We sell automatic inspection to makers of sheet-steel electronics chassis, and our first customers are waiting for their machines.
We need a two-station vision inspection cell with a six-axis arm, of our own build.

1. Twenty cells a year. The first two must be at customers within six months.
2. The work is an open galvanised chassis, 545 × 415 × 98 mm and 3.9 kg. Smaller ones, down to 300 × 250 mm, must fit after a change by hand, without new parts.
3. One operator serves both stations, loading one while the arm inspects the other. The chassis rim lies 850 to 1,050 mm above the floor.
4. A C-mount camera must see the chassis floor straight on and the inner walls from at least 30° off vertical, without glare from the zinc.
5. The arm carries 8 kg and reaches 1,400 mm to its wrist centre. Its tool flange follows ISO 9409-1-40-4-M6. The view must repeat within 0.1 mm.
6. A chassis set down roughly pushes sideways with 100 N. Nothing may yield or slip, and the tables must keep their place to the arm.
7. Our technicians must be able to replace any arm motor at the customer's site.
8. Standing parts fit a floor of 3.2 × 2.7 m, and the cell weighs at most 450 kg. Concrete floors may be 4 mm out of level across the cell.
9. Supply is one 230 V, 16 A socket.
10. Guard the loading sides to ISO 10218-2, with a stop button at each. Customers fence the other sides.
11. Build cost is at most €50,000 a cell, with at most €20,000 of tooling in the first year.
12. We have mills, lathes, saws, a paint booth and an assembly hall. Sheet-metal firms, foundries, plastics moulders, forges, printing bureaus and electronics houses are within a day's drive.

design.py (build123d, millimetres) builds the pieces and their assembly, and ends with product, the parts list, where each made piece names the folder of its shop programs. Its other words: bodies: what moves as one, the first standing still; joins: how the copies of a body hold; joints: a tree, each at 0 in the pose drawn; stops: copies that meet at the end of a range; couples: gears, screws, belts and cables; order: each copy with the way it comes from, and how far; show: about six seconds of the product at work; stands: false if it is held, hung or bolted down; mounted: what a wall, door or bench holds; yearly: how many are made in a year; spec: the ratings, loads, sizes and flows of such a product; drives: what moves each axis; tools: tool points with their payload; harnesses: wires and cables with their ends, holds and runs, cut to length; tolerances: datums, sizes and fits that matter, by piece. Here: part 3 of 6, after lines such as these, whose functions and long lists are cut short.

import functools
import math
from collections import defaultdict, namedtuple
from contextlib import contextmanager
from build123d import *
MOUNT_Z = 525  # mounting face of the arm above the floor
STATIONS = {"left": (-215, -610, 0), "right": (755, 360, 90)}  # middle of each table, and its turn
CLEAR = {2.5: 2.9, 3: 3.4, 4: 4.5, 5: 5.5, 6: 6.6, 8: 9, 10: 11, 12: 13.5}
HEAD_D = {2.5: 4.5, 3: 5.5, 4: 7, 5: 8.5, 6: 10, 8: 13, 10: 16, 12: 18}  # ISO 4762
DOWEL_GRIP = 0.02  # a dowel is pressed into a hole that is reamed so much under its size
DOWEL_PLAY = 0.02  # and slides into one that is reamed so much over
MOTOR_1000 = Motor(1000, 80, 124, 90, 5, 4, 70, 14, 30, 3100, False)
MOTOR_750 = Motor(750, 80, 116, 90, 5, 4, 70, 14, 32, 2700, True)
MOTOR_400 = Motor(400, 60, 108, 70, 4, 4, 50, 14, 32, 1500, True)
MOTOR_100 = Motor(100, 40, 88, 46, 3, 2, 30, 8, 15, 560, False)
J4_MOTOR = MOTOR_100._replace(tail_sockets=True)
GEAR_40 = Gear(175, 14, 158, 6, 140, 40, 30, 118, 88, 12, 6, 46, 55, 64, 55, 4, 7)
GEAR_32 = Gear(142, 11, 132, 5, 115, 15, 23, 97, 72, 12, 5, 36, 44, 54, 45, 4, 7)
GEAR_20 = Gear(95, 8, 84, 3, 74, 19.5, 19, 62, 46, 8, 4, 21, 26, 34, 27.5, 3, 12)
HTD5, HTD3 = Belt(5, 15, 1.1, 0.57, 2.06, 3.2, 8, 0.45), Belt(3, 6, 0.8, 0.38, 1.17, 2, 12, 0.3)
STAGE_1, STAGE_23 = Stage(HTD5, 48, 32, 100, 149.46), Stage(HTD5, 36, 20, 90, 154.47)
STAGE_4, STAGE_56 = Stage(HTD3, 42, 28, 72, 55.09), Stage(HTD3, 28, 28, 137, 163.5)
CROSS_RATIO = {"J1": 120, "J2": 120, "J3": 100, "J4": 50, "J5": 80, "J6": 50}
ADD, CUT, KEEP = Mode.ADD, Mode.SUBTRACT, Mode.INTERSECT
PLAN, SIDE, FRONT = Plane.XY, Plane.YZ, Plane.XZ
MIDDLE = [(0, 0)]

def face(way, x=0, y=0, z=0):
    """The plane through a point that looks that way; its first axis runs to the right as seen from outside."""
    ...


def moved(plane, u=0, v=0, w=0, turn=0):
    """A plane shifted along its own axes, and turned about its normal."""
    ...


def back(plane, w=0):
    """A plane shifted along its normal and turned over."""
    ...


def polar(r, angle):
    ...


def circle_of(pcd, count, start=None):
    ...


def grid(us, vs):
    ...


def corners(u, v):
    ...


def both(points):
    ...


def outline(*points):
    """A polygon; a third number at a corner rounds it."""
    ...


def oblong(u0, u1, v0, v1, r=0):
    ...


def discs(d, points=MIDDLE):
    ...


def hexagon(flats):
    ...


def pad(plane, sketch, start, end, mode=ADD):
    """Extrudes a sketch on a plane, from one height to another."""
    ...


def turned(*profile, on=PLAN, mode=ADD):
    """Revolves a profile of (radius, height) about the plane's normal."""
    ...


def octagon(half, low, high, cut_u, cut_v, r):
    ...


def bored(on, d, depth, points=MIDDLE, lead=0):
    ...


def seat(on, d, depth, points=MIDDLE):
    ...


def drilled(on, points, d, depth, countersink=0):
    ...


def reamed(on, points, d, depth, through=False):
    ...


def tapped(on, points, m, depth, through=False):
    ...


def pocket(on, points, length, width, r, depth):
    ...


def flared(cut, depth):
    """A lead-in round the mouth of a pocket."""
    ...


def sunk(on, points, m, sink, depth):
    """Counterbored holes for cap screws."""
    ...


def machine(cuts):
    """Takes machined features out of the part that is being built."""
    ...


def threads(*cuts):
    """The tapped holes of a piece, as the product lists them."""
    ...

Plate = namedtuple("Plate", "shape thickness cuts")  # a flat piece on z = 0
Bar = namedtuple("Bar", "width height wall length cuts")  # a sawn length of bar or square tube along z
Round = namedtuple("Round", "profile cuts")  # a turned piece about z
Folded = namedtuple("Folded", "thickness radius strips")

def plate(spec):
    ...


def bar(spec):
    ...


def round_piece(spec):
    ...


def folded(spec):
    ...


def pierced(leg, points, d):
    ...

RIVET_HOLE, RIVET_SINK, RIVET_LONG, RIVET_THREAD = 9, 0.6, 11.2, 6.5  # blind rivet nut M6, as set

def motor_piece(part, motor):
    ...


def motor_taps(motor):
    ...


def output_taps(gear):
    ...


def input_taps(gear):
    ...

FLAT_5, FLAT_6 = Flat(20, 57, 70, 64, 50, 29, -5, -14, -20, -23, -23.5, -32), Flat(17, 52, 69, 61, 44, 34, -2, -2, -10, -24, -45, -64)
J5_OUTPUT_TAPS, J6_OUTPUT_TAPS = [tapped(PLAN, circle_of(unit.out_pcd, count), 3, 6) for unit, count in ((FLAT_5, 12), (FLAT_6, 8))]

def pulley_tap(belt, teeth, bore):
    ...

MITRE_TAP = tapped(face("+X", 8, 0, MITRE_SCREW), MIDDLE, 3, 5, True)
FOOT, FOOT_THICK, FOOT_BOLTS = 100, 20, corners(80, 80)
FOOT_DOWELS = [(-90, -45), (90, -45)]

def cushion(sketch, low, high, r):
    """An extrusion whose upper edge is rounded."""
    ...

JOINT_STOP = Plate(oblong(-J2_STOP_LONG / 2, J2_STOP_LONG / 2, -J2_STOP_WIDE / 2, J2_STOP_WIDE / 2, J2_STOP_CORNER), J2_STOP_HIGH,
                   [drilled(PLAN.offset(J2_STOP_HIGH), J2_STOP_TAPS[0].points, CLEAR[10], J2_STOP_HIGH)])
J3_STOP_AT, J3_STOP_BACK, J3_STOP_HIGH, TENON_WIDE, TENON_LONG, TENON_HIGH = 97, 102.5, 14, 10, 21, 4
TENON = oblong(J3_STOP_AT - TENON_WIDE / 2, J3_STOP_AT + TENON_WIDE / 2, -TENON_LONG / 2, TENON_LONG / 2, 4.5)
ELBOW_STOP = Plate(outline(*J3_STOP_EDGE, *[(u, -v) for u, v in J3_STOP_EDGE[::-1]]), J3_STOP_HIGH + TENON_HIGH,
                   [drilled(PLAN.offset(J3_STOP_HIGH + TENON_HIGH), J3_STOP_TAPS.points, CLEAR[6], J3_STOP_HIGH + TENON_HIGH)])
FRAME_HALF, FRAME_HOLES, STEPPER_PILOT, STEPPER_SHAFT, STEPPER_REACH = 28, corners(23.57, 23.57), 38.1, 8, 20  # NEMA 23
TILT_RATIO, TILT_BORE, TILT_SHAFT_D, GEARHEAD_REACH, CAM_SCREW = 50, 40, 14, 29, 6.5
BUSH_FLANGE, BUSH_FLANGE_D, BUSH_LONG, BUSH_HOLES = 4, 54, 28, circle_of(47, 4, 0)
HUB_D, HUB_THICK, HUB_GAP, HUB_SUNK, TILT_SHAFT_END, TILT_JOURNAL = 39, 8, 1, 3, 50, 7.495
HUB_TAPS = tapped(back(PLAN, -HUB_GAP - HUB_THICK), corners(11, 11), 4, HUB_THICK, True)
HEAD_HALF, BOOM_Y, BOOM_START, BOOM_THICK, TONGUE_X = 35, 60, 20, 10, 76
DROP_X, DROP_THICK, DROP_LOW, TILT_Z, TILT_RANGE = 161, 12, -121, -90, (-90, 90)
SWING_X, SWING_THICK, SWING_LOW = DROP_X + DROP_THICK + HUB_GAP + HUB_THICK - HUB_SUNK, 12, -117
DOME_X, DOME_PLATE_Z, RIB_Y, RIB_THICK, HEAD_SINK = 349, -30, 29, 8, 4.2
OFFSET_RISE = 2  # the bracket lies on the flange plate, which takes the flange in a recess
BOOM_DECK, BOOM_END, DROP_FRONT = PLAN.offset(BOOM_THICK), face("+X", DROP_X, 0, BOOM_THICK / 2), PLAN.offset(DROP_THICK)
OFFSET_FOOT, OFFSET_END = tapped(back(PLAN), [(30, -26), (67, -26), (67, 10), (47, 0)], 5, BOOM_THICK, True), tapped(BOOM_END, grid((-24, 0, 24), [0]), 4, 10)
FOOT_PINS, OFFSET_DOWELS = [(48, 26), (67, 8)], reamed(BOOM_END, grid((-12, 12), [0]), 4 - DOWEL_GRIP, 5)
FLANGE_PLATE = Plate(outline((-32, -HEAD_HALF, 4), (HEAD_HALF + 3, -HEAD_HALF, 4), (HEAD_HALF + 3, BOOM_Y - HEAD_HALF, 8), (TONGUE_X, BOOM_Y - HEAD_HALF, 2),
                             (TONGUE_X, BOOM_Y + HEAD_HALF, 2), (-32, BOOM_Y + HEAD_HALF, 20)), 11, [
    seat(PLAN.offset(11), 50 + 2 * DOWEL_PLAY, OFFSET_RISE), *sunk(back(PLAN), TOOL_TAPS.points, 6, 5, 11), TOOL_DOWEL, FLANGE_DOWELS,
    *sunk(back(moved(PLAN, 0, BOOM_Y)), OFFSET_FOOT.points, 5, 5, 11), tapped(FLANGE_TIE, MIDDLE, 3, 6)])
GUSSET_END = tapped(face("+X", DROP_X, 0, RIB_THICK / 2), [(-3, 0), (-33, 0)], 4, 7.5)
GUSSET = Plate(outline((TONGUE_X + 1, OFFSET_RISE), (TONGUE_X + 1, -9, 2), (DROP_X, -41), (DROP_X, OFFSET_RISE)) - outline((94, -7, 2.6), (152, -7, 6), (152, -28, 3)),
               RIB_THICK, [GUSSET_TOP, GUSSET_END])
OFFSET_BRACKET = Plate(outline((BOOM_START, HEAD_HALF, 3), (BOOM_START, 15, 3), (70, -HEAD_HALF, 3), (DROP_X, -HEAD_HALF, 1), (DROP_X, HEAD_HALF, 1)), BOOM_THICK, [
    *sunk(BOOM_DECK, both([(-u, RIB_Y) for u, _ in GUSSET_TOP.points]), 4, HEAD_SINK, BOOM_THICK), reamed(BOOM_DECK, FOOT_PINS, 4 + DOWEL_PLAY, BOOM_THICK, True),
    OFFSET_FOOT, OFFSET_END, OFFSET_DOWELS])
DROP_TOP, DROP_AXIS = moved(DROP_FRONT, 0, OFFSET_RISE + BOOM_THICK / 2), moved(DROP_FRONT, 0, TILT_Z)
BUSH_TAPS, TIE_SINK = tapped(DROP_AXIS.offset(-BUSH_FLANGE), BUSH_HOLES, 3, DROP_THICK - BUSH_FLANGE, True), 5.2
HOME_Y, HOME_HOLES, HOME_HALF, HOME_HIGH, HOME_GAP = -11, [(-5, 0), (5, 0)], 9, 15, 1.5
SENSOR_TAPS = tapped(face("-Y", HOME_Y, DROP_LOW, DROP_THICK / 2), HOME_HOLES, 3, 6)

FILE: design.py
# Between drop plate and swing plate, the heads of three cap screws stop the tilt just past its range, and turn back a search for the flag
TILT_STOP_R, TILT_DOG_R, TILT_OVERRUN = 33, 31.5, 3
TILT_DOG_ANGLE = TILT_RANGE[1] + TILT_OVERRUN + math.degrees(HEAD_D[5] / TILT_STOP_R)
TILT_STOP_TAP = tapped(DROP_AXIS, [(0, TILT_STOP_R)], 5, DROP_THICK, True)
TILT_DOG_TAPS = tapped(back(moved(PLAN, 0, TILT_Z)), [polar(TILT_DOG_R, side * TILT_DOG_ANGLE - 90) for side in (-1, 1)], 5, SWING_THICK, True)
DROP_PLATE = Plate(oblong(-HEAD_HALF, HEAD_HALF, DROP_LOW, OFFSET_RISE + BOOM_THICK + 1, 2), DROP_THICK, [
    bored(DROP_AXIS, BUSH_FLANGE_D + 1, BUSH_FLANGE), seat(BUSH_TAPS.on, TILT_BORE, DROP_THICK - BUSH_FLANGE), BUSH_TAPS, *sunk(DROP_AXIS, FRAME_HOLES, 5, TIE_SINK, DROP_THICK),
    *sunk(DROP_TOP, OFFSET_END.points, 4, HEAD_SINK, DROP_THICK), reamed(DROP_TOP, OFFSET_DOWELS.points, 4 + DOWEL_PLAY, DROP_THICK, True),
    *sunk(DROP_FRONT, grid((-RIB_Y, RIB_Y), [z for z, _ in GUSSET_END.points]), 4, HEAD_SINK, DROP_THICK), SENSOR_TAPS, TILT_STOP_TAP])
WEB_X, WEB_TIP, WEB_LOW = SWING_X + SWING_THICK, 311, -74
WEB_TOP = tapped(face("+Y", 0, DOME_PLATE_Z, RIB_THICK / 2), [(-216, 0), (-264, 0)], 4, 10)
WEB_ROOT = tapped(face("-X", WEB_X, 0, RIB_THICK / 2), [(40, 0), (60, 0)], 4, 10)
DOME_WEB = Plate(outline((WEB_X, DOME_PLATE_Z), (WEB_X, WEB_LOW), (WEB_X + 6, WEB_LOW, 4), (WEB_TIP, DOME_PLATE_Z - 5, 2), (WEB_TIP, DOME_PLATE_Z)), RIB_THICK, [WEB_TOP, WEB_ROOT])
SWING_TOP = tapped(face("+Y", 0, DOME_PLATE_Z, SWING_THICK / 2), grid((-20, 20), [0]), 4, 10)
SWING_DOWELS = reamed(SWING_TOP.on, grid((-10, 10), [0]), 4 - DOWEL_GRIP, 5)
FLAG_TAPS = tapped(face("-Y", HOME_Y, SWING_LOW, SWING_THICK / 2), HOME_HOLES, 3, 8)
SWING_PLATE = Plate(oblong(-HEAD_HALF, HEAD_HALF, SWING_LOW, DOME_PLATE_Z, 2), SWING_THICK, [
    seat(back(PLAN), HUB_D, HUB_SUNK, [(0, -TILT_Z)]), drilled(back(moved(PLAN, 0, TILT_Z)), HUB_TAPS.points, CLEAR[4], SWING_THICK),
    *sunk(back(PLAN), grid((-RIB_Y, RIB_Y), [z for z, _ in WEB_ROOT.points]), 4, HEAD_SINK, SWING_THICK), SWING_TOP, SWING_DOWELS, FLAG_TAPS, TILT_DOG_TAPS])
FLAG_SHEET = 1.5
FLAG_BACK = SWING_X + SWING_THICK / 2 - DROP_X - DROP_THICK - HOME_GAP - FLAG_SHEET / 2
HOME_FLAG = Folded(FLAG_SHEET, FLAG_SHEET, [("y", [(-FLAG_BACK, 12), (-FLAG_BACK, FLAG_SHEET / 2), (5, FLAG_SHEET / 2)], -HOME_HALF, HOME_HALF,
                                             pierced(1, [(FLAG_BACK, u) for u, _ in HOME_HOLES], CLEAR[3]))])
CROWN_HIGH, CROWN_BORE = 14, 50
CROWN_TAPS, DOME_TAPS = tapped(PLAN.offset(CROWN_HIGH), corners(29, 29), 4, CROWN_HIGH, True), tapped(back(PLAN), circle_of(60, 4, 0), 3, 8)
DOME_DECK = PLAN.offset(8)
CAMERA_FOOT = tapped(DOME_DECK, [(-46, -8), (-46, 8)], 4, 8, True)
DOME_TIE = moved(face("+Y", -100, 42, 4), turn=120)
DOME_ROOT = moved(DOME_DECK, SWING_X + SWING_THICK / 2 - DOME_X, turn=90)
DOME_PLATE = Plate(oblong(SWING_X - 2 - DOME_X, 50, -42, 42, 2), 8, [
    bored(DOME_DECK, 66, 8), pocket(DOME_DECK, [(-108, 0)], 34, 26, 10, 8), CAMERA_FOOT, tapped(DOME_TIE, MIDDLE, 3, 6), tapped(DOME_DECK, [(-66, -6)], 4, 8, True),
    *sunk(DOME_DECK, CROWN_TAPS.points + both([(-u - DOME_X, RIB_Y) for u, _ in WEB_TOP.points]), 4, HEAD_SINK, 8),
    *sunk(DOME_ROOT, SWING_TOP.points, 4, HEAD_SINK, 8), reamed(DOME_ROOT, SWING_DOWELS.points, 4 + DOWEL_PLAY, 8, True)])
CROWN_BLOCK = Plate(oblong(-36, 36, -36, 36, 2), CROWN_HIGH, [bored(PLAN.offset(CROWN_HIGH), CROWN_BORE, CROWN_HIGH), CROWN_TAPS, DOME_TAPS])
CABLE_BLOCK = Plate(oblong(-12, 12, -12, 12, 2), 18, sunk(PLAN.offset(18), MIDDLE, 4, 4.2, 18))
Camera = namedtuple("Camera", "half long")
UPRIGHT_CAMERA = Camera(14.5, 40)
C_MOUNT = 25.4  # C-mount, 1 inch by 32
CAMERA_UP = 25  # the upright camera's mount, above the dome plate
CAMERA_TAPS = tapped(face("-X", -UPRIGHT_CAMERA.half), [(0, 10), (0, 30)], 3, 6)
CAMERA_BRACKET = Folded(3, 3, [("x", [(-53, 1.5), (-16, 1.5), (-16, 66)], -14, 14,
                                pierced(0, [(u + 53, v) for u, v in CAMERA_FOOT.points], CLEAR[4]) + pierced(1, [(v + CAMERA_UP - 1.5, 0) for _, v in CAMERA_TAPS.points], CLEAR[3]))])
DOME_R, DOME_FLAT, DOME_WALL, DOME_DEEP, DOME_HOLE = 116, 38, 1.5, 102, 40  # inside sizes; the crown lies on z = 0 and the dome opens toward +z
DOME_CENTRE = math.sqrt(DOME_R ** 2 - DOME_FLAT ** 2)
LAMP_GLAND, LAMP_TURN = face("-X", -121.5, 0, 8), -45  # the lead leaves by a notch in the dome's edge and a gland in the ring's wall, which grips it
DOME_CUTS = [drilled(moved(back(PLAN, -DOME_WALL), turn=LAMP_TURN), DOME_TAPS.points, CLEAR[3], DOME_WALL), drilled(face("-X", -DOME_R - 2, 0, DOME_DEEP - 3), MIDDLE, 12, 4)]
LAMP_RING_TAPS = [tapped(Plane((*polar(122, a), 11), z_dir=(*polar(1, a), 0)), MIDDLE, 3, 5, True) for a in (90, 210, 330)]
LAMP_RING = Round([(95, 0.5), (95.5, 0), (123.5, 0), (124, 0.5), (124, 5.5), (122.5, 7), (122, 7), (122, 14.5), (121.5, 15), (117.5, 15), (117.5, 3), (95.5, 3), (95, 2.5)],
                  [*LAMP_RING_TAPS, bored(LAMP_GLAND.offset(3), 13, 3), tapped(LAMP_GLAND, MIDDLE, 8, 5, True)])


def make_flange_plate():
    return plate(FLANGE_PLATE)


def make_offset_bracket():
    return plate(OFFSET_BRACKET)


def make_drop_plate():
    return plate(DROP_PLATE)


def make_gusset():
    return plate(GUSSET)


def make_swing_plate():
    return plate(SWING_PLATE)


def make_dome_web():
    return plate(DOME_WEB)


def make_home_flag():
    return folded(HOME_FLAG)


def make_home_sensor():
    return plate(Plate(oblong(-HOME_HALF, HOME_HALF, -DROP_THICK / 2, DROP_THICK / 2, 1), HOME_HIGH, sunk(PLAN.offset(HOME_HIGH), HOME_HOLES, 3, 5.5, HOME_HIGH)))


def make_dome_plate():
    return plate(DOME_PLATE)


def make_crown_block():
    return plate(CROWN_BLOCK)

def make_cable_block():
    return plate(CABLE_BLOCK)


def make_camera_bracket():
    return folded(CAMERA_BRACKET)


def make_lamp_ring():
    return round_piece(LAMP_RING)


def make_dome():
    on_ball = lambda r, z: (math.sqrt(r * r - (z - DOME_CENTRE) ** 2), z)
    outer = DOME_R + DOME_WALL
    with BuildPart() as dome:
        with BuildSketch(FRONT):
            with BuildLine():
                Polyline(on_ball(DOME_R, 0), (DOME_HOLE / 2, 0), (DOME_HOLE / 2, -DOME_WALL), on_ball(outer, -DOME_WALL))
                ThreePointArc(*[on_ball(outer, z) for z in (-DOME_WALL, 40, DOME_DEEP)])
                Line(on_ball(outer, DOME_DEEP), on_ball(DOME_R, DOME_DEEP))
                ThreePointArc(*[on_ball(DOME_R, z) for z in (DOME_DEEP, 40, 0)])
            make_face()
        revolve(axis=Axis.Z)
        machine(DOME_CUTS)
    return dome.part


def make_camera(camera):
    h = camera.half
    with BuildPart() as body:
        pad(PLAN, octagon(h, -h, h, h / 5, h / 5, 1), 0, camera.long)
        pad(PLAN, discs(C_MOUNT), 0, 6, CUT)
        pad(PLAN, oblong(-6.9, 6.9, -12, 1.3), camera.long - 2, camera.long, CUT)  # RJ45 mouth
        pad(PLAN, discs(8, [(0, 8)]), camera.long - 2, camera.long, CUT)  # M8 trigger socket
        machine([CAMERA_TAPS])
    return body.part


def make_upright_lens():
    return round_piece(Round([(0, 4), (C_MOUNT / 2, 4), (C_MOUNT / 2, 0), (14.2, 0), (14.2, -12), (13, -13), (13, -22), (14.2, -23), (14.2, -38), (12, -38), (12, -35), (0, -34)], []))


def make_lamp_gland():
    with BuildPart() as gland:
        turned((0, -4), (4, -4), (4, 0), (5, 0), (5, 14, 2), (0, 14))
        pad(PLAN, hexagon(11), 0, 6)
        pad(PLAN, discs(4.1), -4, 14, CUT)
    return gland.part


# ---------------------------------------------------------------- tables: origin on the floor under the middle, the operator toward -y
TABLE_LONG, TABLE_WIDE, TABLE_HIGH, TOP_THICK, TUBE, TUBE_WALL, SHELF = 1200, 580, 590, 8, 50, 3, 2
LEG_X, LEG_Y, LEG_LONG = TABLE_LONG / 2 - 5 - TUBE / 2, TABLE_WIDE / 2 - 5 - TUBE / 2, TABLE_HIGH - TOP_THICK - SHELF
RAIL_LOW, RAIL_HIGH, TIE_Z, TIE_X = SHELF + TUBE / 2, TABLE_HIGH - TOP_THICK - TUBE / 2, 290, 460
TOP_HOLES_Y, FRAME_HOLES_X, TIE_HOLES = (-205, 205), (-370, -20, 370), corners(11, 16)
TIE_DOWELS = [(0, -23), (0, 23)]  # they fix each table's place to the arm
TABLE_EARTH = {"left": 115, "right": -210}  # along the low rear rail
TUBE_TOP, TUBE_FRONT = face("+Y", y=TUBE / 2), face("-X", -TUBE / 2)


def tube(length, *cuts):
    return Bar(TUBE, TUBE, TUBE_WALL, length, [*cuts, drilled(face("+X", TUBE / 2), [(0, 70)], 3, TUBE_WALL)])  # vent for welding


def nut_holes(on, points):
    return drilled(on, points, RIVET_HOLE, TUBE_WALL, RIVET_SINK)


LONG_RAIL, END_RAIL, HALF_RAIL = 2 * LEG_X - TUBE, 2 * LEG_Y - TUBE, LEG_X - TUBE
TABLE_LEG, TABLE_POST, REAR_RAIL, CROSS_TUBE, FLOOR_TUBE = tube(LEG_LONG), tube(LEG_LONG - 2 * TUBE), tube(LONG_RAIL), tube(END_RAIL), tube(HALF_RAIL)
FRONT_RAIL = tube(LONG_RAIL, nut_holes(TUBE_FRONT, [(0, x + LONG_RAIL / 2) for x in FRAME_HOLES_X]))
TOP_TUBE = tube(END_RAIL, nut_holes(TUBE_TOP, [(0, y + END_RAIL / 2) for y in TOP_HOLES_Y]))
TIE_TUBE = tube(HALF_RAIL, nut_holes(TUBE_TOP, [(u, v + TIE_X - TUBE / 2) for u, v in TIE_HOLES]),
                reamed(moved(TUBE_TOP, 0, TIE_X - TUBE / 2), TIE_DOWELS, 6, TUBE_WALL, True))
TABLE_SHELF = Plate(oblong(-LEG_X - 20, LEG_X + 20, -LEG_Y - 20, LEG_Y + 20, 4), SHELF, [])

# The fixture: two guide rails across the table carry a beam; each sliding post runs on a rail of its own.
GUIDE_HALF, GUIDE_HIGH, GUIDE_PITCH, CARRIAGE_LONG, CARRIAGE_HIGH, CARRIAGE_HOLES = 11.5, 22, 60, 84, 40, corners(17.5, 17.5)  # size 25
CROSS_X, CROSS_Y, CROSS_LONG, GUIDE_X, GUIDE_LONG = (-365, 276), 30, 480, -70, 520
NEST_X, NEST_Y, NEST_Z, NEST_HIGH, NEST_LIP = (-255, 276), (-247, 154), 832, 15, 12
BEAM_THICK, SLIDE_THICK, STOP_THICK = 12, 10, 16
BEAM_TOP = TABLE_HIGH + CARRIAGE_HIGH + BEAM_THICK


def guide_holes(length):
    count = math.ceil(length / GUIDE_PITCH)
    return [GUIDE_PITCH * (k - (count - 1) / 2) for k in range(count)]


def guide_screws(length):
    holes = guide_holes(length)
    return [holes[0], holes[len(holes) // 2], holes[-1]]  # three screws a rail


CROSS_STOPS = grid(CROSS_X, [CROSS_Y + side * (CROSS_LONG + STOP_THICK) / 2 for side in (-1, 1)])
GUIDE_STOPS = [GUIDE_X + side * (GUIDE_LONG + STOP_THICK) / 2 for side in (-1, 1)]
TOP_FACE, BEAM_FACE = PLAN.offset(TOP_THICK), PLAN.offset(BEAM_THICK)
POST_HOLES = [(-9, 0), (9, 0)]
TABLE_TOP = Plate(oblong(-TABLE_LONG / 2, TABLE_LONG / 2, -TABLE_WIDE / 2, TABLE_WIDE / 2, 3), TOP_THICK, [
    drilled(TOP_FACE, grid((-LEG_X, LEG_X), TOP_HOLES_Y), CLEAR[6], TOP_THICK), drilled(TOP_FACE, corners(LEG_X, LEG_Y), CLEAR[6], TOP_THICK),
    tapped(TOP_FACE, [*grid(CROSS_X, [CROSS_Y + y for y in guide_screws(CROSS_LONG)]), *CROSS_STOPS, (NEST_X[1] + 27, NEST_Y[0]), (NEST_X[1], NEST_Y[0] - 27),
                      *grid([GUIDE_X + x for x in guide_screws(GUIDE_LONG)] + GUIDE_STOPS, NEST_Y[:1])], 6, TOP_THICK, True)])
LOCK_AT, LOCK_LONG = (26, 31), 55  # a brass-tipped screw, at 4 N m, bears on the deck beside the carriage with 2.5 kN
POST_OVERHANG = 15  # the rear fixed post stands out past the chassis
BEAM = Plate(oblong(-402, 324, -40, 40, 3), BEAM_THICK, [
    *sunk(BEAM_FACE, [(x + u, v) for x in CROSS_X for u, v in CARRIAGE_HOLES], 6, 6.5, BEAM_THICK),
    *sunk(back(PLAN), [(NEST_X[1] + POST_OVERHANG + u, v) for u, v in POST_HOLES], 6, 6.5, BEAM_THICK),
    tapped(BEAM_FACE, grid([GUIDE_X + x for x in guide_screws(GUIDE_LONG)] + GUIDE_STOPS, [0]), 6, BEAM_THICK, True),
    tapped(BEAM_FACE, [(CROSS_X[1] - LOCK_AT[1], LOCK_AT[0])], 8, BEAM_THICK, True)])
SLIDE_PLATE = Plate(oblong(-36, 36, -33, 38, 3), SLIDE_THICK, [
    *sunk(PLAN.offset(SLIDE_THICK), CARRIAGE_HOLES, 6, 6.5, SLIDE_THICK), *sunk(back(PLAN), POST_HOLES + [(v, u) for u, v in POST_HOLES], 6, 6.5, SLIDE_THICK),
    tapped(PLAN.offset(SLIDE_THICK), [(-LOCK_AT[0], LOCK_AT[1])], 8, SLIDE_THICK, True)])
POST_FOOT = Plate(oblong(-20, 37, -37, 20, 2), 30, [*sunk(PLAN.offset(30), [(27, 0), (0, -27)], 6, 7, 30), *sunk(back(PLAN), POST_HOLES, 6, 20, 30)])
END_STOP = Plate(oblong(-STOP_THICK / 2, STOP_THICK / 2, -20, 20, 2), 30, sunk(PLAN.offset(30), MIDDLE, 6, 7, 30))
SLIDE_HIGH = CARRIAGE_HIGH + SLIDE_PLATE.thickness


def post(width, depth, foot, overhang=0):
    long = NEST_Z - foot
    return Bar(width, depth, 0, long, [tapped(back(PLAN), POST_HOLES, 6, 15), tapped(PLAN.offset(long), [(-overhang, 0)], 6, 15)])


FRONT_SLIDING_POST, REAR_SLIDING_POST = post(50, 20, TABLE_HIGH + SLIDE_HIGH), post(50, 20, BEAM_TOP + SLIDE_HIGH)
FRONT_FIXED_POST, REAR_FIXED_POST = post(30, 30, TABLE_HIGH + POST_FOOT.thickness), post(60, 20, BEAM_TOP, POST_OVERHANG)
NEST_CORNER = pocket(PLAN.offset(NEST_HIGH + NEST_LIP), [(8.5, 8.5)], 32, 32, 3.5, NEST_LIP)
NEST = Plate(oblong(-15, 15, -15, 15, 2), NEST_HIGH + NEST_LIP, [NEST_CORNER, flared(NEST_CORNER, 8), *sunk(PLAN.offset(NEST_HIGH), MIDDLE, 6, 7, NEST_HIGH)])
# The nests take any chassis either way round, so the program's first shot, from above the rim, checks how it lies before the head goes down.

# The work: an open chassis of galvanised sheet, its floor on z = 0.
CHASSIS_X, CHASSIS_Y, CHASSIS_HIGH, CHASSIS_LIP = 272, 207, 98, 13
CHASSIS = Folded(1.2, 1.2, [
    ("x", [(-CHASSIS_X, 16), (-CHASSIS_X, 0.6), (CHASSIS_X, 0.6), (CHASSIS_X, CHASSIS_HIGH - 1.6), (CHASSIS_X - CHASSIS_LIP, CHASSIS_HIGH - 1.6)], 3 - CHASSIS_Y, CHASSIS_Y - 3,
     [(2, 64, 6, 34, 12, 1), (2, 20, 36, 22, 40, 1), (2, 20, -168, 14, 24, 1), (2, 82, -135, 8, 24, 1), (2, 16, 100, 12, 22, 1),
      *pierced(2, [(78, -18), (68, 38), (54, 38), (14, -18), (40, 130)], 8), (1, 505, 70, 40, 70, 2), (1, 500, -10, 40, 36, 2), (1, 395, -15, 26, 44, 8),
      *pierced(1, [*grid((40, 330, 450), (-170, -110, 120, 175)), (420, 40), (360, 60), (470, -70)], 6)]),
    ("y", [(CHASSIS_LIP - CHASSIS_Y, CHASSIS_HIGH), (-CHASSIS_Y, CHASSIS_HIGH), (-CHASSIS_Y, 0.6), (CHASSIS_Y, 0.6), (CHASSIS_Y, CHASSIS_HIGH), (CHASSIS_Y - CHASSIS_LIP, CHASSIS_HIGH)],
     3 - CHASSIS_X, CHASSIS_X - 3, pierced(1, [(38, -150), (30, -20), (38, 185), (38, 212)], 6) + pierced(3, [(60, -150), (60, 212)], 6))])
CHASSIS_RIB = Folded(1.2, 1.2, [("x", [(-18, 0.6), (0, 0.6), (0, 16), (16, 16)], 6 - CHASSIS_Y, CHASSIS_Y - 6, [])])
CHASSIS_STUDS, CHASSIS_LIFT = [(75, 50), (92, 72), (110, 40), (150, 10), (170, 120)], 40
CHASSIS_BOSSES = [(20, 165), (85, 105)]


def make_chassis():
    with BuildPart() as chassis:
        add(folded(CHASSIS))
        with Locations((-45, 0, CHASSIS.thickness)):
            add(folded(CHASSIS_RIB))
        pad(PLAN, discs(5, CHASSIS_STUDS), 0, 21)
        pad(PLAN, discs(22, CHASSIS_BOSSES), 0, 14)
        for side in (1, -1):  # return flanges at the open end
            pad(SIDE, oblong(side * CHASSIS_Y, side * (CHASSIS_Y - 18), 18, CHASSIS_HIGH), 3 - CHASSIS_X, 3 + CHASSIS.thickness - CHASSIS_X)
            pad(SIDE, discs(6, grid([side * (CHASSIS_Y - 10)], (35, 58, 81))), -CHASSIS_X, 6 - CHASSIS_X, CUT)
    return chassis.part


# The front frame and the outriggers: 40 mm profile with 8 mm slots.
PROFILE, SLOT_LIP, SLOT_DEEP, OUTRIGGER_LONG, OUTRIGGER_Z = 40, 4.3, 12.2, 460, 540
FRAME_X, FRAME_Y, UPRIGHT_LONG = TABLE_LONG / 2 - PROFILE / 2, -LEG_Y - TUBE / 2 - PROFILE / 2, RAIL_HIGH + PROFILE / 2
PROFILE_SIDE = [(20, -18), (20, -4.1), (20 - SLOT_LIP, -4.1), (20 - SLOT_LIP, -10), (12.5, -10), (20 - SLOT_DEEP, -5.3)]
PROFILE_SIDE += [(u, -v) for u, v in PROFILE_SIDE[::-1]]
QUARTERS = [(1, 0), (0, 1), (-1, 0), (0, -1)]
PROFILE_OUTLINE = [(u * c - v * s, u * s + v * c) for c, s in QUARTERS for u, v in PROFILE_SIDE]
PROFILE_VOIDS = [[(u * c - v * s, u * s + v * c) for u, v in ((12.5, 12.5), (17.5, 12.5), (17.5, 17.5), (12.5, 17.5))] for c, s in QUARTERS]
Slotted = namedtuple("Slotted", "length cuts")


def through_core(way, heights, m):
    """A screw through the profile's core: its head goes in through the lips and bears on the slot's floor."""
    on = face(way).offset(PROFILE / 2)
    return sunk(on, grid([0], heights), m, SLOT_DEEP, PROFILE)


FRAME_LONG = 2 * FRAME_X - PROFILE
FRAME_RAIL = Slotted(FRAME_LONG, [*through_core("-X", [x + FRAME_LONG / 2 for x in FRAME_HOLES_X], 6), tapped(back(PLAN), MIDDLE, 8, 20), tapped(PLAN.offset(FRAME_LONG), MIDDLE, 8, 20)])
FRAME_UPRIGHT_LEFT, FRAME_UPRIGHT_RIGHT = [Slotted(UPRIGHT_LONG, through_core(way, (RAIL_LOW, RAIL_HIGH), 8) + through_core("+Y", [OUTRIGGER_Z], 8)) for way in ("-X", "+X")]
OUTRIGGER = Slotted(OUTRIGGER_LONG, [tapped(back(PLAN), MIDDLE, 8, 20), drilled(PLAN.offset(OUTRIGGER_LONG), MIDDLE, 6.8, 12)])
CURTAIN_Y, CURTAIN_LONG, CURTAIN_Z, CURTAIN_TABS, TAB_SCREWS = -632, 310, 512, (-120, 120), (-17, 17)
CURTAIN_TAPS = tapped(face("-X"), grid(CURTAIN_TABS, [0]), 4, 8)
CURTAIN_TAB = Plate(oblong(-28, 28, CURTAIN_Z - OUTRIGGER_Z - 9, 20, 3), 3, [
    drilled(PLAN.offset(3), grid(TAB_SCREWS, [0]), CLEAR[6], 3), drilled(PLAN.offset(3), [(0, CURTAIN_Z - OUTRIGGER_Z)], CLEAR[4], 3)])
BOX_TILT, BOX_Y, BOX_KNEE, BUTTON_PITCH = 40, -668, 30, 52
STATION_HALF, STATION_LONG, STATION_DEEP, STATION_ALONG = 36, 250, 60, 58
BOX_SCREWS = (-28, 88)
BOX_BRACKET = Folded(3, 3, [("x", [(-13, 1.5), (BOX_KNEE, 1.5), (BOX_KNEE + 92 * math.sin(math.radians(BOX_TILT)), 1.5 - 92 * math.cos(math.radians(BOX_TILT)))], -52, 122,
                             pierced(0, grid([13], BOX_SCREWS), CLEAR[6]) + pierced(1, grid((STATION_ALONG - 20, STATION_ALONG + 20), BOX_SCREWS), CLEAR[4]))])
STATION_TAPS = tapped(face("-Z"), grid((-20, 20), BOX_SCREWS), 4, 10.5, True)


def slotted(spec):
    with BuildPart() as profile:
        pad(PLAN, outline(*PROFILE_OUTLINE), 0, spec.length)
        for void in PROFILE_VOIDS:
            pad(PLAN, outline(*void), 0, spec.length, CUT)
        machine(spec.cuts)
    return profile.part


def make_slot_nut():
    """It lies under the lips of a slot whose face is z = 0."""
    with BuildPart() as nut:
        pad(SIDE, outline((-7, -SLOT_LIP), (7, -SLOT_LIP), (7, -8), (4, -11), (-4, -11), (-7, -8)), -10, 10)
        machine([SLOT_NUT_TAP])
    return nut.part


SLOT_NUT_TAP = tapped(PLAN.offset(-SLOT_LIP), MIDDLE, 6, 11 - SLOT_LIP, True)
CORNER_HOLE, CORNER_WALL = 22, 5


def make_corner_bracket():
    with BuildPart() as bracket:
        pad(FRONT, outline((0, 0), (39, 0), (39, 7), (7, 39), (0, 39)), -17, 17)
        pad(FRONT, oblong(CORNER_WALL, 45, CORNER_WALL, 45), -14, 14, CUT)
        machine([drilled(face("+Z", CORNER_HOLE, 0, CORNER_WALL), MIDDLE, CLEAR[6], CORNER_WALL), drilled(face("+X", CORNER_WALL, 0, CORNER_HOLE), MIDDLE, CLEAR[6], CORNER_WALL)])
    return bracket.part


def make_end_cap():
    with BuildPart() as cap:
        pad(PLAN, oblong(-20, 20, -20, 20, 3), 0, 4)
        pad(PLAN, discs(6.84), -9, 0)
    return cap.part


def make_guide_rail(length):
    side = [(GUIDE_HALF, 0), (GUIDE_HALF, 7), (8, 10), (8, 13), (GUIDE_HALF, 16), (GUIDE_HALF, GUIDE_HIGH)]
    with BuildPart() as rail:
        pad(SIDE, outline(*side, *[(-u, v) for u, v in side[::-1]]), -length / 2, length / 2)
        machine(sunk(PLAN.offset(GUIDE_HIGH), grid(guide_holes(length), [0]), 6, 9, GUIDE_HIGH))
    return rail.part


CARRIAGE_TAPS = tapped(PLAN.offset(CARRIAGE_HIGH), CARRIAGE_HOLES, 6, 10)


def carriage_section(high):
    way = [(GUIDE_HALF + 0.5, 5.5), (GUIDE_HALF + 0.5, 8), (8.05, 10.1), (8.05, 12.95), (GUIDE_HALF + 0.05, 15.95), (GUIDE_HALF + 0.05, GUIDE_HIGH + 0.05)]
    return outline((24, high), (24, 5.5), *way, *[(-u, v) for u, v in way[::-1]], (-24, 5.5), (-24, high))


def make_carriage():
    with BuildPart() as carriage:
        pad(SIDE, carriage_section(CARRIAGE_HIGH), 6 - CARRIAGE_LONG / 2, CARRIAGE_LONG / 2 - 6)
        machine([CARRIAGE_TAPS])
    return carriage.part


def make_carriage_seals():
    """The two end wipers, joined by the side seals under the carriage."""
    half = CARRIAGE_LONG / 2
    with BuildPart() as seals:
        for side in (1, -1):
            pad(PLAN, oblong(-half, half, side * (GUIDE_HALF + 0.5), side * 24), 4.3, 5.5)
        for on in (face("+X"), face("-X")):
            pad(on, carriage_section(CARRIAGE_HIGH - 2), half - 6, half)
            pad(on, discs(5, [(0, 34)]), half, half + 5)  # grease nipple
            pad(on, discs(5, [(-17, 24), (17, 24)]), half - 2, half, CUT)
    return seals.part


def make_light_curtain():
    with BuildPart() as bar_:
        pad(FRONT, oblong(0, 22, -14, 14, 2), -CURTAIN_LONG / 2, CURTAIN_LONG / 2)
        pad(SIDE, oblong(12 - CURTAIN_LONG / 2, CURTAIN_LONG / 2 - 12, -8, 8, 2), 21, 22, CUT)
        pad(SIDE, discs(10, grid(range(-132, 133, 24), [0])), 18, 21, CUT)  # twelve beams
        machine([CURTAIN_TAPS])
    return bar_.part


STATION_BUTTONS = grid([0], [BUTTON_PITCH * k for k in (1.5, 0.5, -0.5, -1.5)])


def make_button_box():
    section = lambda inset: oblong(inset - STATION_HALF, STATION_HALF - inset, inset - STATION_LONG / 2, STATION_LONG / 2 - inset, 6 - inset)
    with BuildPart() as box:
        add(cushion(section(0), 0, STATION_DEEP, 3))
        pad(PLAN, section(3), 12, STATION_DEEP - 3, CUT)
        pad(PLAN, discs(22.3, STATION_BUTTONS), 20, STATION_DEEP, CUT)
        pad(PLAN, discs(7, corners(STATION_HALF - 9, STATION_LONG / 2 - 9)), STATION_DEEP - 1.5, STATION_DEEP, CUT)  # lid screws
        pad(FRONT, discs(20, [(0, 24)]), STATION_LONG / 2 - 1, STATION_LONG / 2, CUT)  # knock-out
        pad(PLAN, section(-1) - section(0.6), 14, 15, CUT)  # seam of the lid
        machine([STATION_TAPS])
    return box.part


def make_push_button():
    return round_piece(Round([(0, -40), (9, -40), (9, -14), (11, -14), (11, 0), (14.5, 0), (14.5, 9), (12, 10), (12, 14, 2), (0, 14)], []))


def make_stop_button():
    return round_piece(Round([(0, -40), (9, -40), (9, -14), (11, -14), (11, 0), (15, 0), (15, 12), (11, 13), (11, 18), (20, 19), (20, 27, 3), (0, 31)], []))


DUCT_HALF, DUCT_HIGH, DUCT_LONG = 50, 68, 560


def make_cable_duct():
    with BuildPart() as duct:
        pad(FRONT, oblong(-DUCT_HALF, DUCT_HALF, 0, DUCT_HIGH), -DUCT_LONG / 2, DUCT_LONG / 2)
        pad(FRONT, oblong(2 - DUCT_HALF, DUCT_HALF - 2, 2, DUCT_HIGH - 2), -DUCT_LONG / 2, DUCT_LONG / 2, CUT)
        with BuildSketch(SIDE):
            with Locations((0, 38)), GridLocations(14, 0, 39, 1):
                Rectangle(5, 44)
        extrude(amount=DUCT_HALF, both=True, mode=CUT)
        pad(PLAN, discs(25), DUCT_HIGH - 3, DUCT_HIGH, CUT)  # way in for the loom
    return duct.part


CONTROLLER_HALF, CONTROLLER_DEEP, CONTROLLER_HIGH = 185, 220, 172

CONTROLLER_REAR = face("+Y", y=CONTROLLER_DEEP)
CONTROLLER_PORTS = {"power": (-137, 130, 20, 20), "signal": (-67, 130, 11.5, 11.5), "mains": (13, 130, 15, 12), "link": (58, 130, 8, 7.5),
                    "remote": (103, 130, 20, 4.5)}
PENDANT_PORT = face("-Y", 130, -CONTROLLER_DEEP, 190)  # the setter plugs in the teach pendant, with its three-position enabling switch and stop button


def make_controller():
    with BuildPart() as box:
        pad(PLAN, oblong(-CONTROLLER_HALF, CONTROLLER_HALF, -CONTROLLER_DEEP, CONTROLLER_DEEP, 3), TUBE + 1, TUBE + CONTROLLER_HIGH)
        pad(PLAN, discs(30, corners(150, 170)), 0, TUBE + 1)
        for u, v, half, high in CONTROLLER_PORTS.values():
            pad(moved(CONTROLLER_REAR, u, v), discs(2 * half) if half == high else oblong(-half, half, -high, high, 3), -2, 0, CUT)
        pad(PENDANT_PORT, discs(26), 0, 3)
        pad(PENDANT_PORT, discs(22), -2, 3, CUT)
        for z in (95, 150):  # air slots
            pad(SIDE, oblong(-130, 150, z, z + 24, 2), CONTROLLER_HALF - 3, CONTROLLER_HALF, CUT)
        pad(FRONT, discs(6, grid([-150], (110, 150, 190)) + [(0, 160), (0, 190)]), CONTROLLER_DEEP, CONTROLLER_DEEP + 1.5)
    return box.part


# ---------------------------------------------------------------- pedestal: origin on the floor under J1
ROBOT_PLATE_THICK, PEDESTAL_PLATE, COLUMN, PAD_THICK = 25, 12, 200, 20
PLATE_HOLES, ANCHORS = grid((-141, 141), (-143, 160)), grid((-165, 250), (-120, 165))
TIES = [(STATIONS["left"][0] + TIE_X, STATIONS["left"][1] + LEG_Y, 90), (STATIONS["right"][0] - LEG_Y, STATIONS["right"][1] - TIE_X, 180)]
TIE_SPAN, PAD_LEGS = 170, [(330, -175), (195, -175), (330, -92)]
ROBOT_TAPS = tapped(PLAN.offset(ROBOT_PLATE_THICK), FOOT_BOLTS, 12, ROBOT_PLATE_THICK, True)
ROBOT_DOWELS = reamed(ROBOT_TAPS.on, FOOT_DOWELS, 8 - DOWEL_GRIP, 10)
PEDESTAL_DOWELS = reamed(PLAN.offset(PEDESTAL_PLATE), [(-135, 0), (135, 0)], 8 - DOWEL_GRIP, PEDESTAL_PLATE, True)
ROBOT_PLATE = Plate(oblong(-170, 170, -169, 184, 3), ROBOT_PLATE_THICK, [
    *sunk(ROBOT_TAPS.on, PLATE_HOLES, 12, 17, ROBOT_PLATE_THICK), ROBOT_TAPS, ROBOT_DOWELS, reamed(back(PLAN), PEDESTAL_DOWELS.points, 8, 10.5),
    tapped(face("+X", 170, 0, ROBOT_PLATE_THICK / 2), [(-110, 0), (-35, 0)], 6, 12)])
PEDESTAL_FOOT = Plate(oblong(-200, 365, -212, 200, 10), PEDESTAL_PLATE, [drilled(PLAN.offset(PEDESTAL_PLATE), ANCHORS + MIDDLE, 14, PEDESTAL_PLATE)])
PEDESTAL_HEAD = Plate(oblong(-157, 157, -159, 176, 10), PEDESTAL_PLATE, [tapped(PLAN.offset(PEDESTAL_PLATE), PLATE_HOLES, 12, PEDESTAL_PLATE, True), PEDESTAL_DOWELS])
PEDESTAL_COLUMN = Bar(COLUMN, COLUMN, 6, MOUNT_Z - ROBOT_PLATE_THICK - 2 * PEDESTAL_PLATE, [])
# A spacer under each tie bar takes up what welding and the floor leave, up to 5 mm each way: when the cell is set up, it is milled
# to the step and slope measured between pad and table. The arm is then taught how each fixture lies.
TIE_SPACER_THICK = 20
TIE_SPACER = Plate(oblong(-25, 25, -30, 30, 2), TIE_SPACER_THICK, [drilled(PLAN.offset(TIE_SPACER_THICK), TIE_HOLES + TIE_DOWELS, CLEAR[6], TIE_SPACER_THICK)])
PAD_LOW = TIE_Z - TIE_SPACER_THICK - PAD_THICK
PAD_LEG = tube(PAD_LOW - PEDESTAL_PLATE)
TIE_SEATS = [moved(moved(PLAN, x, y, PAD_THICK, turn), TIE_SPAN) for x, y, turn in TIES]
TIE_PAD = Plate(oblong(160, 365, -210, -57, 5), PAD_THICK, [cut for on in TIE_SEATS for cut in (tapped(on, TIE_HOLES, 6, PAD_THICK, True), reamed(on, TIE_DOWELS, 6, PAD_THICK, True))])
TIE_BAR_HOLES = [(u + end, v) for end in (0, TIE_SPAN) for u, v in TIE_HOLES]
TIE_BAR_DOWELS = [reamed(moved(back(PLAN), end), TIE_DOWELS, 6 - DOWEL_GRIP, 25, True) for end in (0, TIE_SPAN)]  # through, to guide the reamer into table and pad
TIE_BAR = Plate(oblong(-25, TIE_SPAN + 25, -30, 30, 2), 25, [*sunk(PLAN.offset(25), TIE_BAR_HOLES, 6, 13, 25), *TIE_BAR_DOWELS])


def make_floor_anchor():
    """Its washer lies on z = 0."""
    with BuildPart() as anchor:
        turned((0, -PEDESTAL_PLATE), (6, -PEDESTAL_PLATE), (6, 19), (5, 20), (0, 20))
        pad(PLAN, discs(24), 0, 2.5)
        pad(PLAN, hexagon(18), 2.5, 13.3)
    return anchor.part


# ---------------------------------------------------------------- cabinet: origin on the floor under its middle, the panels toward +x and -x
CABINET_AT, CABINET_X, CABINET_Y, CABINET_HIGH, CABINET_SHEET, CABINET_RIM = (-1032, -131), 167, 336, 875, 1.5, 24
CABINET_BUTTONS, TOWER_AT, CABINET_FAN, FAN_HOLES = [(-3, 20), (-8, 93), (-18, 168), (14, 206)], (-90, -206), (-22, 465), 35.75
CABINET_GLANDS = [(-125, 40), (-125, 130)]
KEY_SWITCH_AT = (-13, 131)
GLAND_Z, NARROW_GLANDS = 60, (1, 3.5)
GLAND_AT = {lane: (38 * (lane - 3), GLAND_Z + 80 * (lane % 1)) for lane in (0, 1, 2, 3, 3.5, 4, 5, 6)}  # in the far wall
SWITCH_AT, SWITCH_HOLES, SWITCH_HALF = (-70, 660), corners(24, 24), 29  # the main switch, in the far wall
SKIN, TAPPED_SHEET = CABINET_X - CABINET_SHEET / 2, 4
AIR_SLOTS = grid((-70, 0, 70), range(740, 810, 10))  # the fan's air leaves by the far wall


def channel(start, end, windows=(), slots=()):
    """A cabinet wall with a rim folded along each long edge; its outside lies on z = 0."""
    mid = CABINET_SHEET / 2
    return Folded(CABINET_SHEET, 1.5, [("x", [(-SKIN, CABINET_RIM), (-SKIN, mid), (SKIN, mid), (SKIN, CABINET_RIM)], start, end,
                                        [(1, u + SKIN, v, d, d, d / 2) for (u, v), d in windows] + [(1, u + SKIN, v, 60, 4, 2) for u, v in slots])])


CABINET_SIDE = channel(0, CABINET_HIGH, [*[(at, 20.5) for at in GLAND_AT.values()], (SWITCH_AT, 12),
                                         *[((SWITCH_AT[0] + u, SWITCH_AT[1] + v), CLEAR[4]) for u, v in SWITCH_HOLES]], AIR_SLOTS)
CABINET_FAN_SIDE = channel(0, CABINET_HIGH, [((-CABINET_FAN[0], CABINET_FAN[1]), 76), *[((u - CABINET_FAN[0], CABINET_FAN[1] + v), CLEAR[4]) for u, v in corners(FAN_HOLES, FAN_HOLES)],
                                             *[((-u, v), 20.5) for u, v in CABINET_GLANDS]])
TOWER_HOLES = circle_of(54, 3, 90)


def cabinet_end(windows):
    """The roof or floor: its rims stand between those of the side walls, and its flat goes on to the walls."""
    spec, reach = channel(CABINET_RIM - CABINET_Y, CABINET_Y - CABINET_RIM, windows), CABINET_Y - CABINET_SHEET
    return spec._replace(strips=[*spec.strips, ("y", [(-reach, CABINET_SHEET / 2), (reach, CABINET_SHEET / 2)], 4 - CABINET_X, CABINET_X - 4, [])])


CABINET_FLOOR = cabinet_end([])
CABINET_ROOF = cabinet_end([*[((u, -v), 22.3) for u, v in (*CABINET_BUTTONS, KEY_SWITCH_AT)], ((TOWER_AT[0], -TOWER_AT[1]), 14),
                            *[((TOWER_AT[0] + u, -TOWER_AT[1] - v), CLEAR[4]) for u, v in TOWER_HOLES], *[(at, 6) for at in grid((-75, 5), (275, 305))]])
PANEL_HALF, PANEL_HOLES = CABINET_Y - CABINET_RIM - 3, grid((-296, 296), (120, 480))
PANEL_PIN_Z = 800  # two pins hang each panel in its strips while the screws are out
CABINET_PANEL = Plate(oblong(-PANEL_HALF, PANEL_HALF, CABINET_RIM + 3, CABINET_HIGH - CABINET_RIM - 3, 2), CABINET_SHEET,
                      [drilled(PLAN.offset(CABINET_SHEET), PANEL_HOLES, CLEAR[4], CABINET_SHEET)])  # the far one is screwed on too
PANEL_STRIP = Plate(oblong(-12, 30, 30, CABINET_HIGH - 30, 2), TAPPED_SHEET, [
    tapped(PLAN.offset(TAPPED_SHEET), grid([0], (120, 480, CABINET_HIGH - 120, CABINET_HIGH - 480)), 4, TAPPED_SHEET, True),
    drilled(PLAN.offset(TAPPED_SHEET), grid([0], (PANEL_PIN_Z, CABINET_HIGH - PANEL_PIN_Z)), 6, TAPPED_SHEET)])
Device = namedtuple("Device", "at half high deep")  # on the mounting plate
DEVICE_ROW, EARTH_AT = 330, (-250, 560)
DEVICES = {"Breaker": Device((-240, DEVICE_ROW), 18, 42, 70), "Power supply": Device((-165, DEVICE_ROW), 30, 62, 110),
           "Safety relay": Device((-102, DEVICE_ROW), 11, 50, 110), "Safeguard relay": Device((-57, DEVICE_ROW), 11, 50, 110),
           "Logic controller": Device((52, DEVICE_ROW), 75, 45, 80), "Vision computer": Device((211, DEVICE_ROW), 60, 70, 120),
           "Tilt fuse": Device((-80, 590), 9, 35, 70)}


def device_holes(device):
    return [(side * (device.half + 6), 0) for side in (-1, 1)]


MOUNTING_PLATE = Plate(oblong(CABINET_SHEET - CABINET_Y, CABINET_Y - CABINET_SHEET, 240, 630, 2), TAPPED_SHEET, [
    tapped(moved(PLAN, *d.at, TAPPED_SHEET), device_holes(d), 4, TAPPED_SHEET, True) for d in DEVICES.values()])


def make_device(device):
    with BuildPart() as case:
        pad(PLAN, oblong(-device.half, device.half, -device.high, device.high, 2), 0, 0.6 * device.deep)
        pad(PLAN, oblong(-device.half, device.half, 14 - device.high, device.high - 14, 2), 0, device.deep)
        pad(PLAN, oblong(-device.half - 11, device.half + 11, -7, 7, 2), 0, 3)
        machine([drilled(PLAN.offset(3), device_holes(device), CLEAR[4], 3)])
    return case.part


SWITCH_TAPS = tapped(PLAN, SWITCH_HOLES, 4, 10)


def make_main_switch():
    """Its body lies behind the wall, whose inside is z = 0."""
    with BuildPart() as switch:
        pad(PLAN, oblong(-SWITCH_HALF, SWITCH_HALF, -SWITCH_HALF, SWITCH_HALF, 3), -48, 0)
        pad(PLAN, oblong(-3, 3, -3, 3), 0, 12)
        machine([SWITCH_TAPS])
    return switch.part


def make_switch_handle():
    with BuildPart() as handle:
        add(cushion(oblong(-32, 32, -32, 32, 3), 0, 6, 1))
        pad(PLAN, discs(38), 6, 14)
        pad(PLAN, oblong(-5, 5, -22, 22, 4), 6, 32)
        pad(SIDE, discs(8, [(12, 23)]), -6, 6, CUT)  # for the padlock
        pad(PLAN, oblong(-3.1, 3.1, -3.1, 3.1), 0, 12, CUT)
        machine(sunk(PLAN.offset(6), SWITCH_HOLES, 4, 2.5, 6))
    return handle.part


def make_key_switch():
    with BuildPart() as switch:
        turned((0, -40), (9, -40), (9, -14), (11, -14), (11, 0), (14.5, 0), (14.5, 7, 1), (9.5, 7), (9.5, 9), (0, 9))
        pad(FRONT, outline((-4, 9), (4, 9), (4, 13), (11, 16, 3), (11, 32, 6), (-11, 32, 6), (-11, 16, 3), (-4, 13)), -1, 1)
        pad(FRONT, discs(5, [(0, 26)]), -1, 1, CUT)
    return switch.part


def make_panel_handle():
    with BuildPart() as handle:
        with BuildLine(FRONT) as bow:
            FilletPolyline((-60, 0), (-60, 40), (60, 40), (60, 0), radius=15)
        sweep(discs(10, [(-60, 0)]), bow.line)
    return handle.part


TOWER_TAPS = tapped(face("-Z"), TOWER_HOLES, 4, 9.6, True)


def make_signal_tower():
    tiers = [p for z in (322, 368, 414) for p in ((25, z), (23.5, z), (23.5, z + 2), (25, z + 2))]
    return round_piece(Round([(0, 0), (38, 0), (38, 10), (14, 14), (9, 30), (9, 266), (12, 268), (12, 282), (25, 296), *tiers, (25, 462, 4), (0, 464)], [TOWER_TAPS]))


GUARD_TAPS = tapped(back(PLAN), corners(FAN_HOLES, FAN_HOLES), 4, 4, True)


def make_fan_guard():
    with BuildPart() as guard:
        for turn in (45, -45):
            pad(moved(PLAN, turn=turn), oblong(-50, 50, -1, 1), 1, 4)
        for r in range(10, 40, 7):
            turned((r, 2), (r + 1.6, 2), (r + 1.6, 3.6), (r, 3.6))
        pad(PLAN, discs(9, GUARD_TAPS.points), 0, 4)
        machine([GUARD_TAPS])
    return guard.part


def make_gland(bore=10.2):
    with BuildPart() as gland:
        turned((0, -9), (10, -9), (10, 0), (11, 0), (11, 24, 4), (0, 24))
        pad(PLAN, hexagon(24), 0, 5)
        pad(PLAN, discs(bore), -9, 24, CUT)
    return gland.part


def make_ring_nut(d):
    with BuildPart() as nut:
        pad(PLAN, hexagon(d + 6), 0, 5)
        pad(PLAN, discs(d), 0, 5, CUT)
    return nut.part


def make_pedestal_foot():
    return plate(PEDESTAL_FOOT)


def make_pedestal_column():
    return bar(PEDESTAL_COLUMN)


def make_pedestal_head():
    return plate(PEDESTAL_HEAD)


def make_pad_leg():
    return bar(PAD_LEG)


def make_tie_pad():
    return plate(TIE_PAD)


def make_robot_plate():
    return plate(ROBOT_PLATE)


def make_table_leg():
    return bar(TABLE_LEG)


def make_front_rail():
    return bar(FRONT_RAIL)


def make_rear_rail():
    return bar(REAR_RAIL)


def make_cross_tube():
    return bar(CROSS_TUBE)


def make_top_tube():
    return bar(TOP_TUBE)


def make_table_post():
    return bar(TABLE_POST)


def make_floor_tube():
    return bar(FLOOR_TUBE)


def make_tie_tube():
    return bar(TIE_TUBE)


def make_table_shelf():
    return plate(TABLE_SHELF)


def make_tie_bar():
    return plate(TIE_BAR)


def make_tie_spacer():
    return plate(TIE_SPACER)


def make_frame_rail():
    return slotted(FRAME_RAIL)


def make_frame_upright_left():
    return slotted(FRAME_UPRIGHT_LEFT)


def make_outrigger():
    return slotted(OUTRIGGER)


def make_frame_upright_right():
    return slotted(FRAME_UPRIGHT_RIGHT)


def make_curtain_tab():
    return plate(CURTAIN_TAB)


def make_box_bracket():
    return folded(BOX_BRACKET)


def make_table_top():
    return plate(TABLE_TOP)


def make_post_foot():
    return plate(POST_FOOT)


def make_front_fixed_post():
    return bar(FRONT_FIXED_POST)


def make_end_stop():
    return plate(END_STOP)


def make_beam():
    return plate(BEAM)


def make_rear_fixed_post():
    return bar(REAR_FIXED_POST)


def make_slide_plate():
    return plate(SLIDE_PLATE)


def make_front_sliding_post():
    return bar(FRONT_SLIDING_POST)


def make_rear_sliding_post():
    return bar(REAR_SLIDING_POST)


def make_nest():
    return plate(NEST)


def make_joint_stop():
    return plate(JOINT_STOP)

def make_elbow_stop():
    with BuildPart() as wedge:
        pad(PLAN, ELBOW_STOP.shape, 0, J3_STOP_HIGH)
        pad(PLAN, TENON, J3_STOP_HIGH, ELBOW_STOP.thickness)
        machine(ELBOW_STOP.cuts)
    return wedge.part


def make_cabinet_floor():
    return folded(CABINET_FLOOR)


def make_cabinet_fan_side():
    return folded(CABINET_FAN_SIDE)


def make_cabinet_side():
    return folded(CABINET_SIDE)


def make_mounting_plate():
    return plate(MOUNTING_PLATE)


def make_panel_strip():
    return plate(PANEL_STRIP)


def make_cabinet_roof():
    return folded(CABINET_ROOF)


def make_cabinet_panel():
    return plate(CABINET_PANEL)


# ---------------------------------------------------------------- the pieces
PIECES = {}
WHITE, BLACK, ANODISED, BEIGE = "#eceeee paint", "#17181a paint", "black anodised", "#cfcca4 paint"


def made(material, finish, *names, **more):
    for name in names:
        PIECES[name] = {"folder": name.lower().replace(" ", "_"), "material": material, "finish": finish, **more}
        key = name.upper().replace(" ", "_")
        cuts = globals().get(key + "_CUTS") or getattr(globals().get(key), "cuts", [])
        if threads(*cuts):
            PIECES[name]["threads"] = threads(*cuts)


def bought(name, sold_as, material, finish, grams, *taps, male=None, **more):
    PIECES[name] = {"bought": sold_as, "material": material, "finish": finish, "grams": grams, **more}
    if taps or male:
        PIECES[name]["threads"] = threads(*taps) + ([{"male": True, "d": male[0], "pitch": male[1], "from": [0, 0, 0], "to": [0, 0, male[2]]}] if male else [])


def nut_thread(d, pitch, length):
    return [{"male": False, "d": d, "pitch": pitch, "from": [0, 0, 0], "to": [0, 0, length]}]


made("aluminium A356", WHITE, "Base", "Turret", "Shoulder", "Upper arm", "Elbow", "Forearm", "Fork", "Wrist body")
made("aluminium 6061-T6", WHITE, "J2 side plate", "J3 side plate", "J4 flange")
made("PA12", WHITE, "Turret side cover", "Turret centre cover", "Arm side cover", "Elbow cover", "Fork cover near", "Fork cover far")
made("mild steel S235", WHITE, "Connector plate", "Base cover")
made("mild steel S235", "zinc steel", "J1 motor plate", "J4 motor plate", "Wrist motor plate", "Cable bracket", "Joint stop", "Elbow stop", "Wrist clamp", "Home flag")
made("steel C45", "blackened steel", "J2 input shaft", "J3 input shaft", "Pinion shaft", "Tool flange", "Tilt shaft")
made("aluminium 6061-T6", "aluminium", "J1 pulley", "J4 pulley", "Trunnion", "Cartridge", "Coupling housing", "Bearing bush", "Robot plate", "Tie bar", "Tie spacer")
made("acetal (POM)", "white plastic", "J1 sleeve", "J4 sleeve")
made("FR4", "green plastic", "Control board", "Battery board", "Fuse board")
made("aluminium 6061-T6", ANODISED, "Flange plate", "Offset bracket", "Drop plate", "Gusset", "Swing plate", "Dome web", "Dome plate", "Crown block", "Cable block", "Lamp ring",
     "Table top", "Beam", "Slide plate", "Post foot", "End stop", "Front sliding post", "Rear sliding post", "Front fixed post", "Rear fixed post", "Nest")
made("aluminium 5052-H32", ANODISED, "Camera bracket", "Box bracket", "Curtain tab")
made("aluminium 5052-H32", BLACK, "Dome", inside="white paint")
made("mild steel S235", BLACK, "Table leg", "Table post", "Front rail", "Rear rail", "Top tube", "Cross tube", "Floor tube", "Tie tube", "Table shelf",
     "Pedestal foot", "Pedestal head", "Pedestal column", "Pad leg")
made("mild steel S235", "#b9bdc2 paint", "Tie pad")
made("aluminium 6063-T6", "aluminium", "Frame rail", "Frame upright left", "Frame upright right", "Outrigger")
made("steel DC01", BEIGE, "Cabinet side", "Cabinet fan side", "Cabinet floor", "Cabinet roof", "Cabinet panel")
made("mild steel S235", BEIGE, "Panel strip", "Mounting plate")

for motor in (MOTOR_1000, MOTOR_750, MOTOR_400, MOTOR_100, J4_MOTOR):
    sold_as = f"AC servo motor {motor.watts} W, 200 V, 3000 rpm rated, 6000 at most, {motor.square} mm flange, {motor.shaft} mm shaft, with 24 V holding brake and 17-bit absolute encoder"
    bought(motor_piece("Stator", motor), sold_as, "steel", "black paint", round(0.55 * motor.grams), motor_taps(motor))
    bought(motor_piece("Rotor", motor), sold_as, "steel", "bright steel", round(0.2 * motor.grams))
    bought(motor_piece("Brake", motor), sold_as, "steel", "grey steel", round(0.2 * motor.grams))
    bought(motor_piece("Encoder", motor), sold_as, "PBT-GF30", "#8c1d18 plastic", round(0.05 * motor.grams))
for size, gear, ratio, rated, grams in ((40, GEAR_40, 120, 382, 6400), (32, GEAR_32, 100, 178, 2900), (20, GEAR_20, 50, 25, 1300)):
    sold_as = f"strain wave reducer with crossed roller bearing, hollow, size {size}, {ratio} to 1, {rated} N m"
    bought(f"Circular spline {size}", sold_as, "alloy steel", "blackened steel", round(0.62 * grams))
    bought(f"Flexspline {size}", sold_as, "alloy steel", "bright steel", round(0.26 * grams), output_taps(gear))
    bought(f"Wave generator {size}", sold_as, "alloy steel", "bright steel", round(0.12 * grams), input_taps(gear))
for joint, unit, taps, rated, peak, grams in (("J5", FLAT_5, J5_OUTPUT_TAPS, 24, 51, (200, 160, 110)), ("J6", FLAT_6, J6_OUTPUT_TAPS, 11, 23, (230, 120, 70))):
    sold_as = f"flat strain wave reducer with crossed roller bearing, size {unit.size}, {CROSS_RATIO[joint]} to 1, {rated} N m, {peak} at peak"
    bought(f"Circular spline {joint}", sold_as, "alloy steel", "bright steel", grams[0])
    bought(f"Flexspline {joint}", sold_as, "alloy steel", "bright steel", grams[1], taps)
    bought(f"Wave generator {joint}", sold_as, "alloy steel", "bright steel", grams[2])
for stage, grams in ((STAGE_1, 28), (STAGE_23, 25), (STAGE_4, 3), (STAGE_56, 6)):
    belt = stage.belt
    bought(f"Belt {belt.pitch}M {belt.pitch * stage.teeth}", f"timing belt round-tooth {belt.pitch} mm, {belt.width} wide, endless, {belt.pitch * stage.teeth} long, {stage.teeth} teeth",
           "rubber", "black rubber", grams, flexible=True)
for belt, teeth, bore, grams in ((HTD5, 32, 14, 75), (HTD5, 36, 14, 95), (HTD5, 20, 14, 25), (HTD3, 28, 8, 10)):
    bought(f"Pulley {belt.pitch}M {teeth}", f"timing pulley HTD {belt.pitch}M, {teeth} teeth, {belt.width} mm belt, bore {bore}, no hub" + ", with keyway" * (belt == HTD5),
           "aluminium 6061", "aluminium", grams, pulley_tap(belt, teeth, bore))
bought("Mitre gear", "mitre bevel gear, module 1, 20 teeth, hardened, bore 8", "alloy steel", "blackened steel", 12, MITRE_TAP)
for number in ("6902", "688"):
    PIECES[f"Bearing {number} inner ring"] = PIECES[f"Bearing {number} outer ring"] = {"bought": f"BEARING {number}"}
for part, grams in (("inner", 21), ("outer", 30)):
    bought(f"Bearing 6810 {part} ring", "thin section bearing 50 x 65 x 7, radial, 6.1 kN", "bearing steel", "ground steel", grams)
bought("Wave washer", "wave spring washer for bearing 6001, 27.6 x 23 x 0.3, 40 N", "spring steel", "bright steel", 0.43, flexible=True)
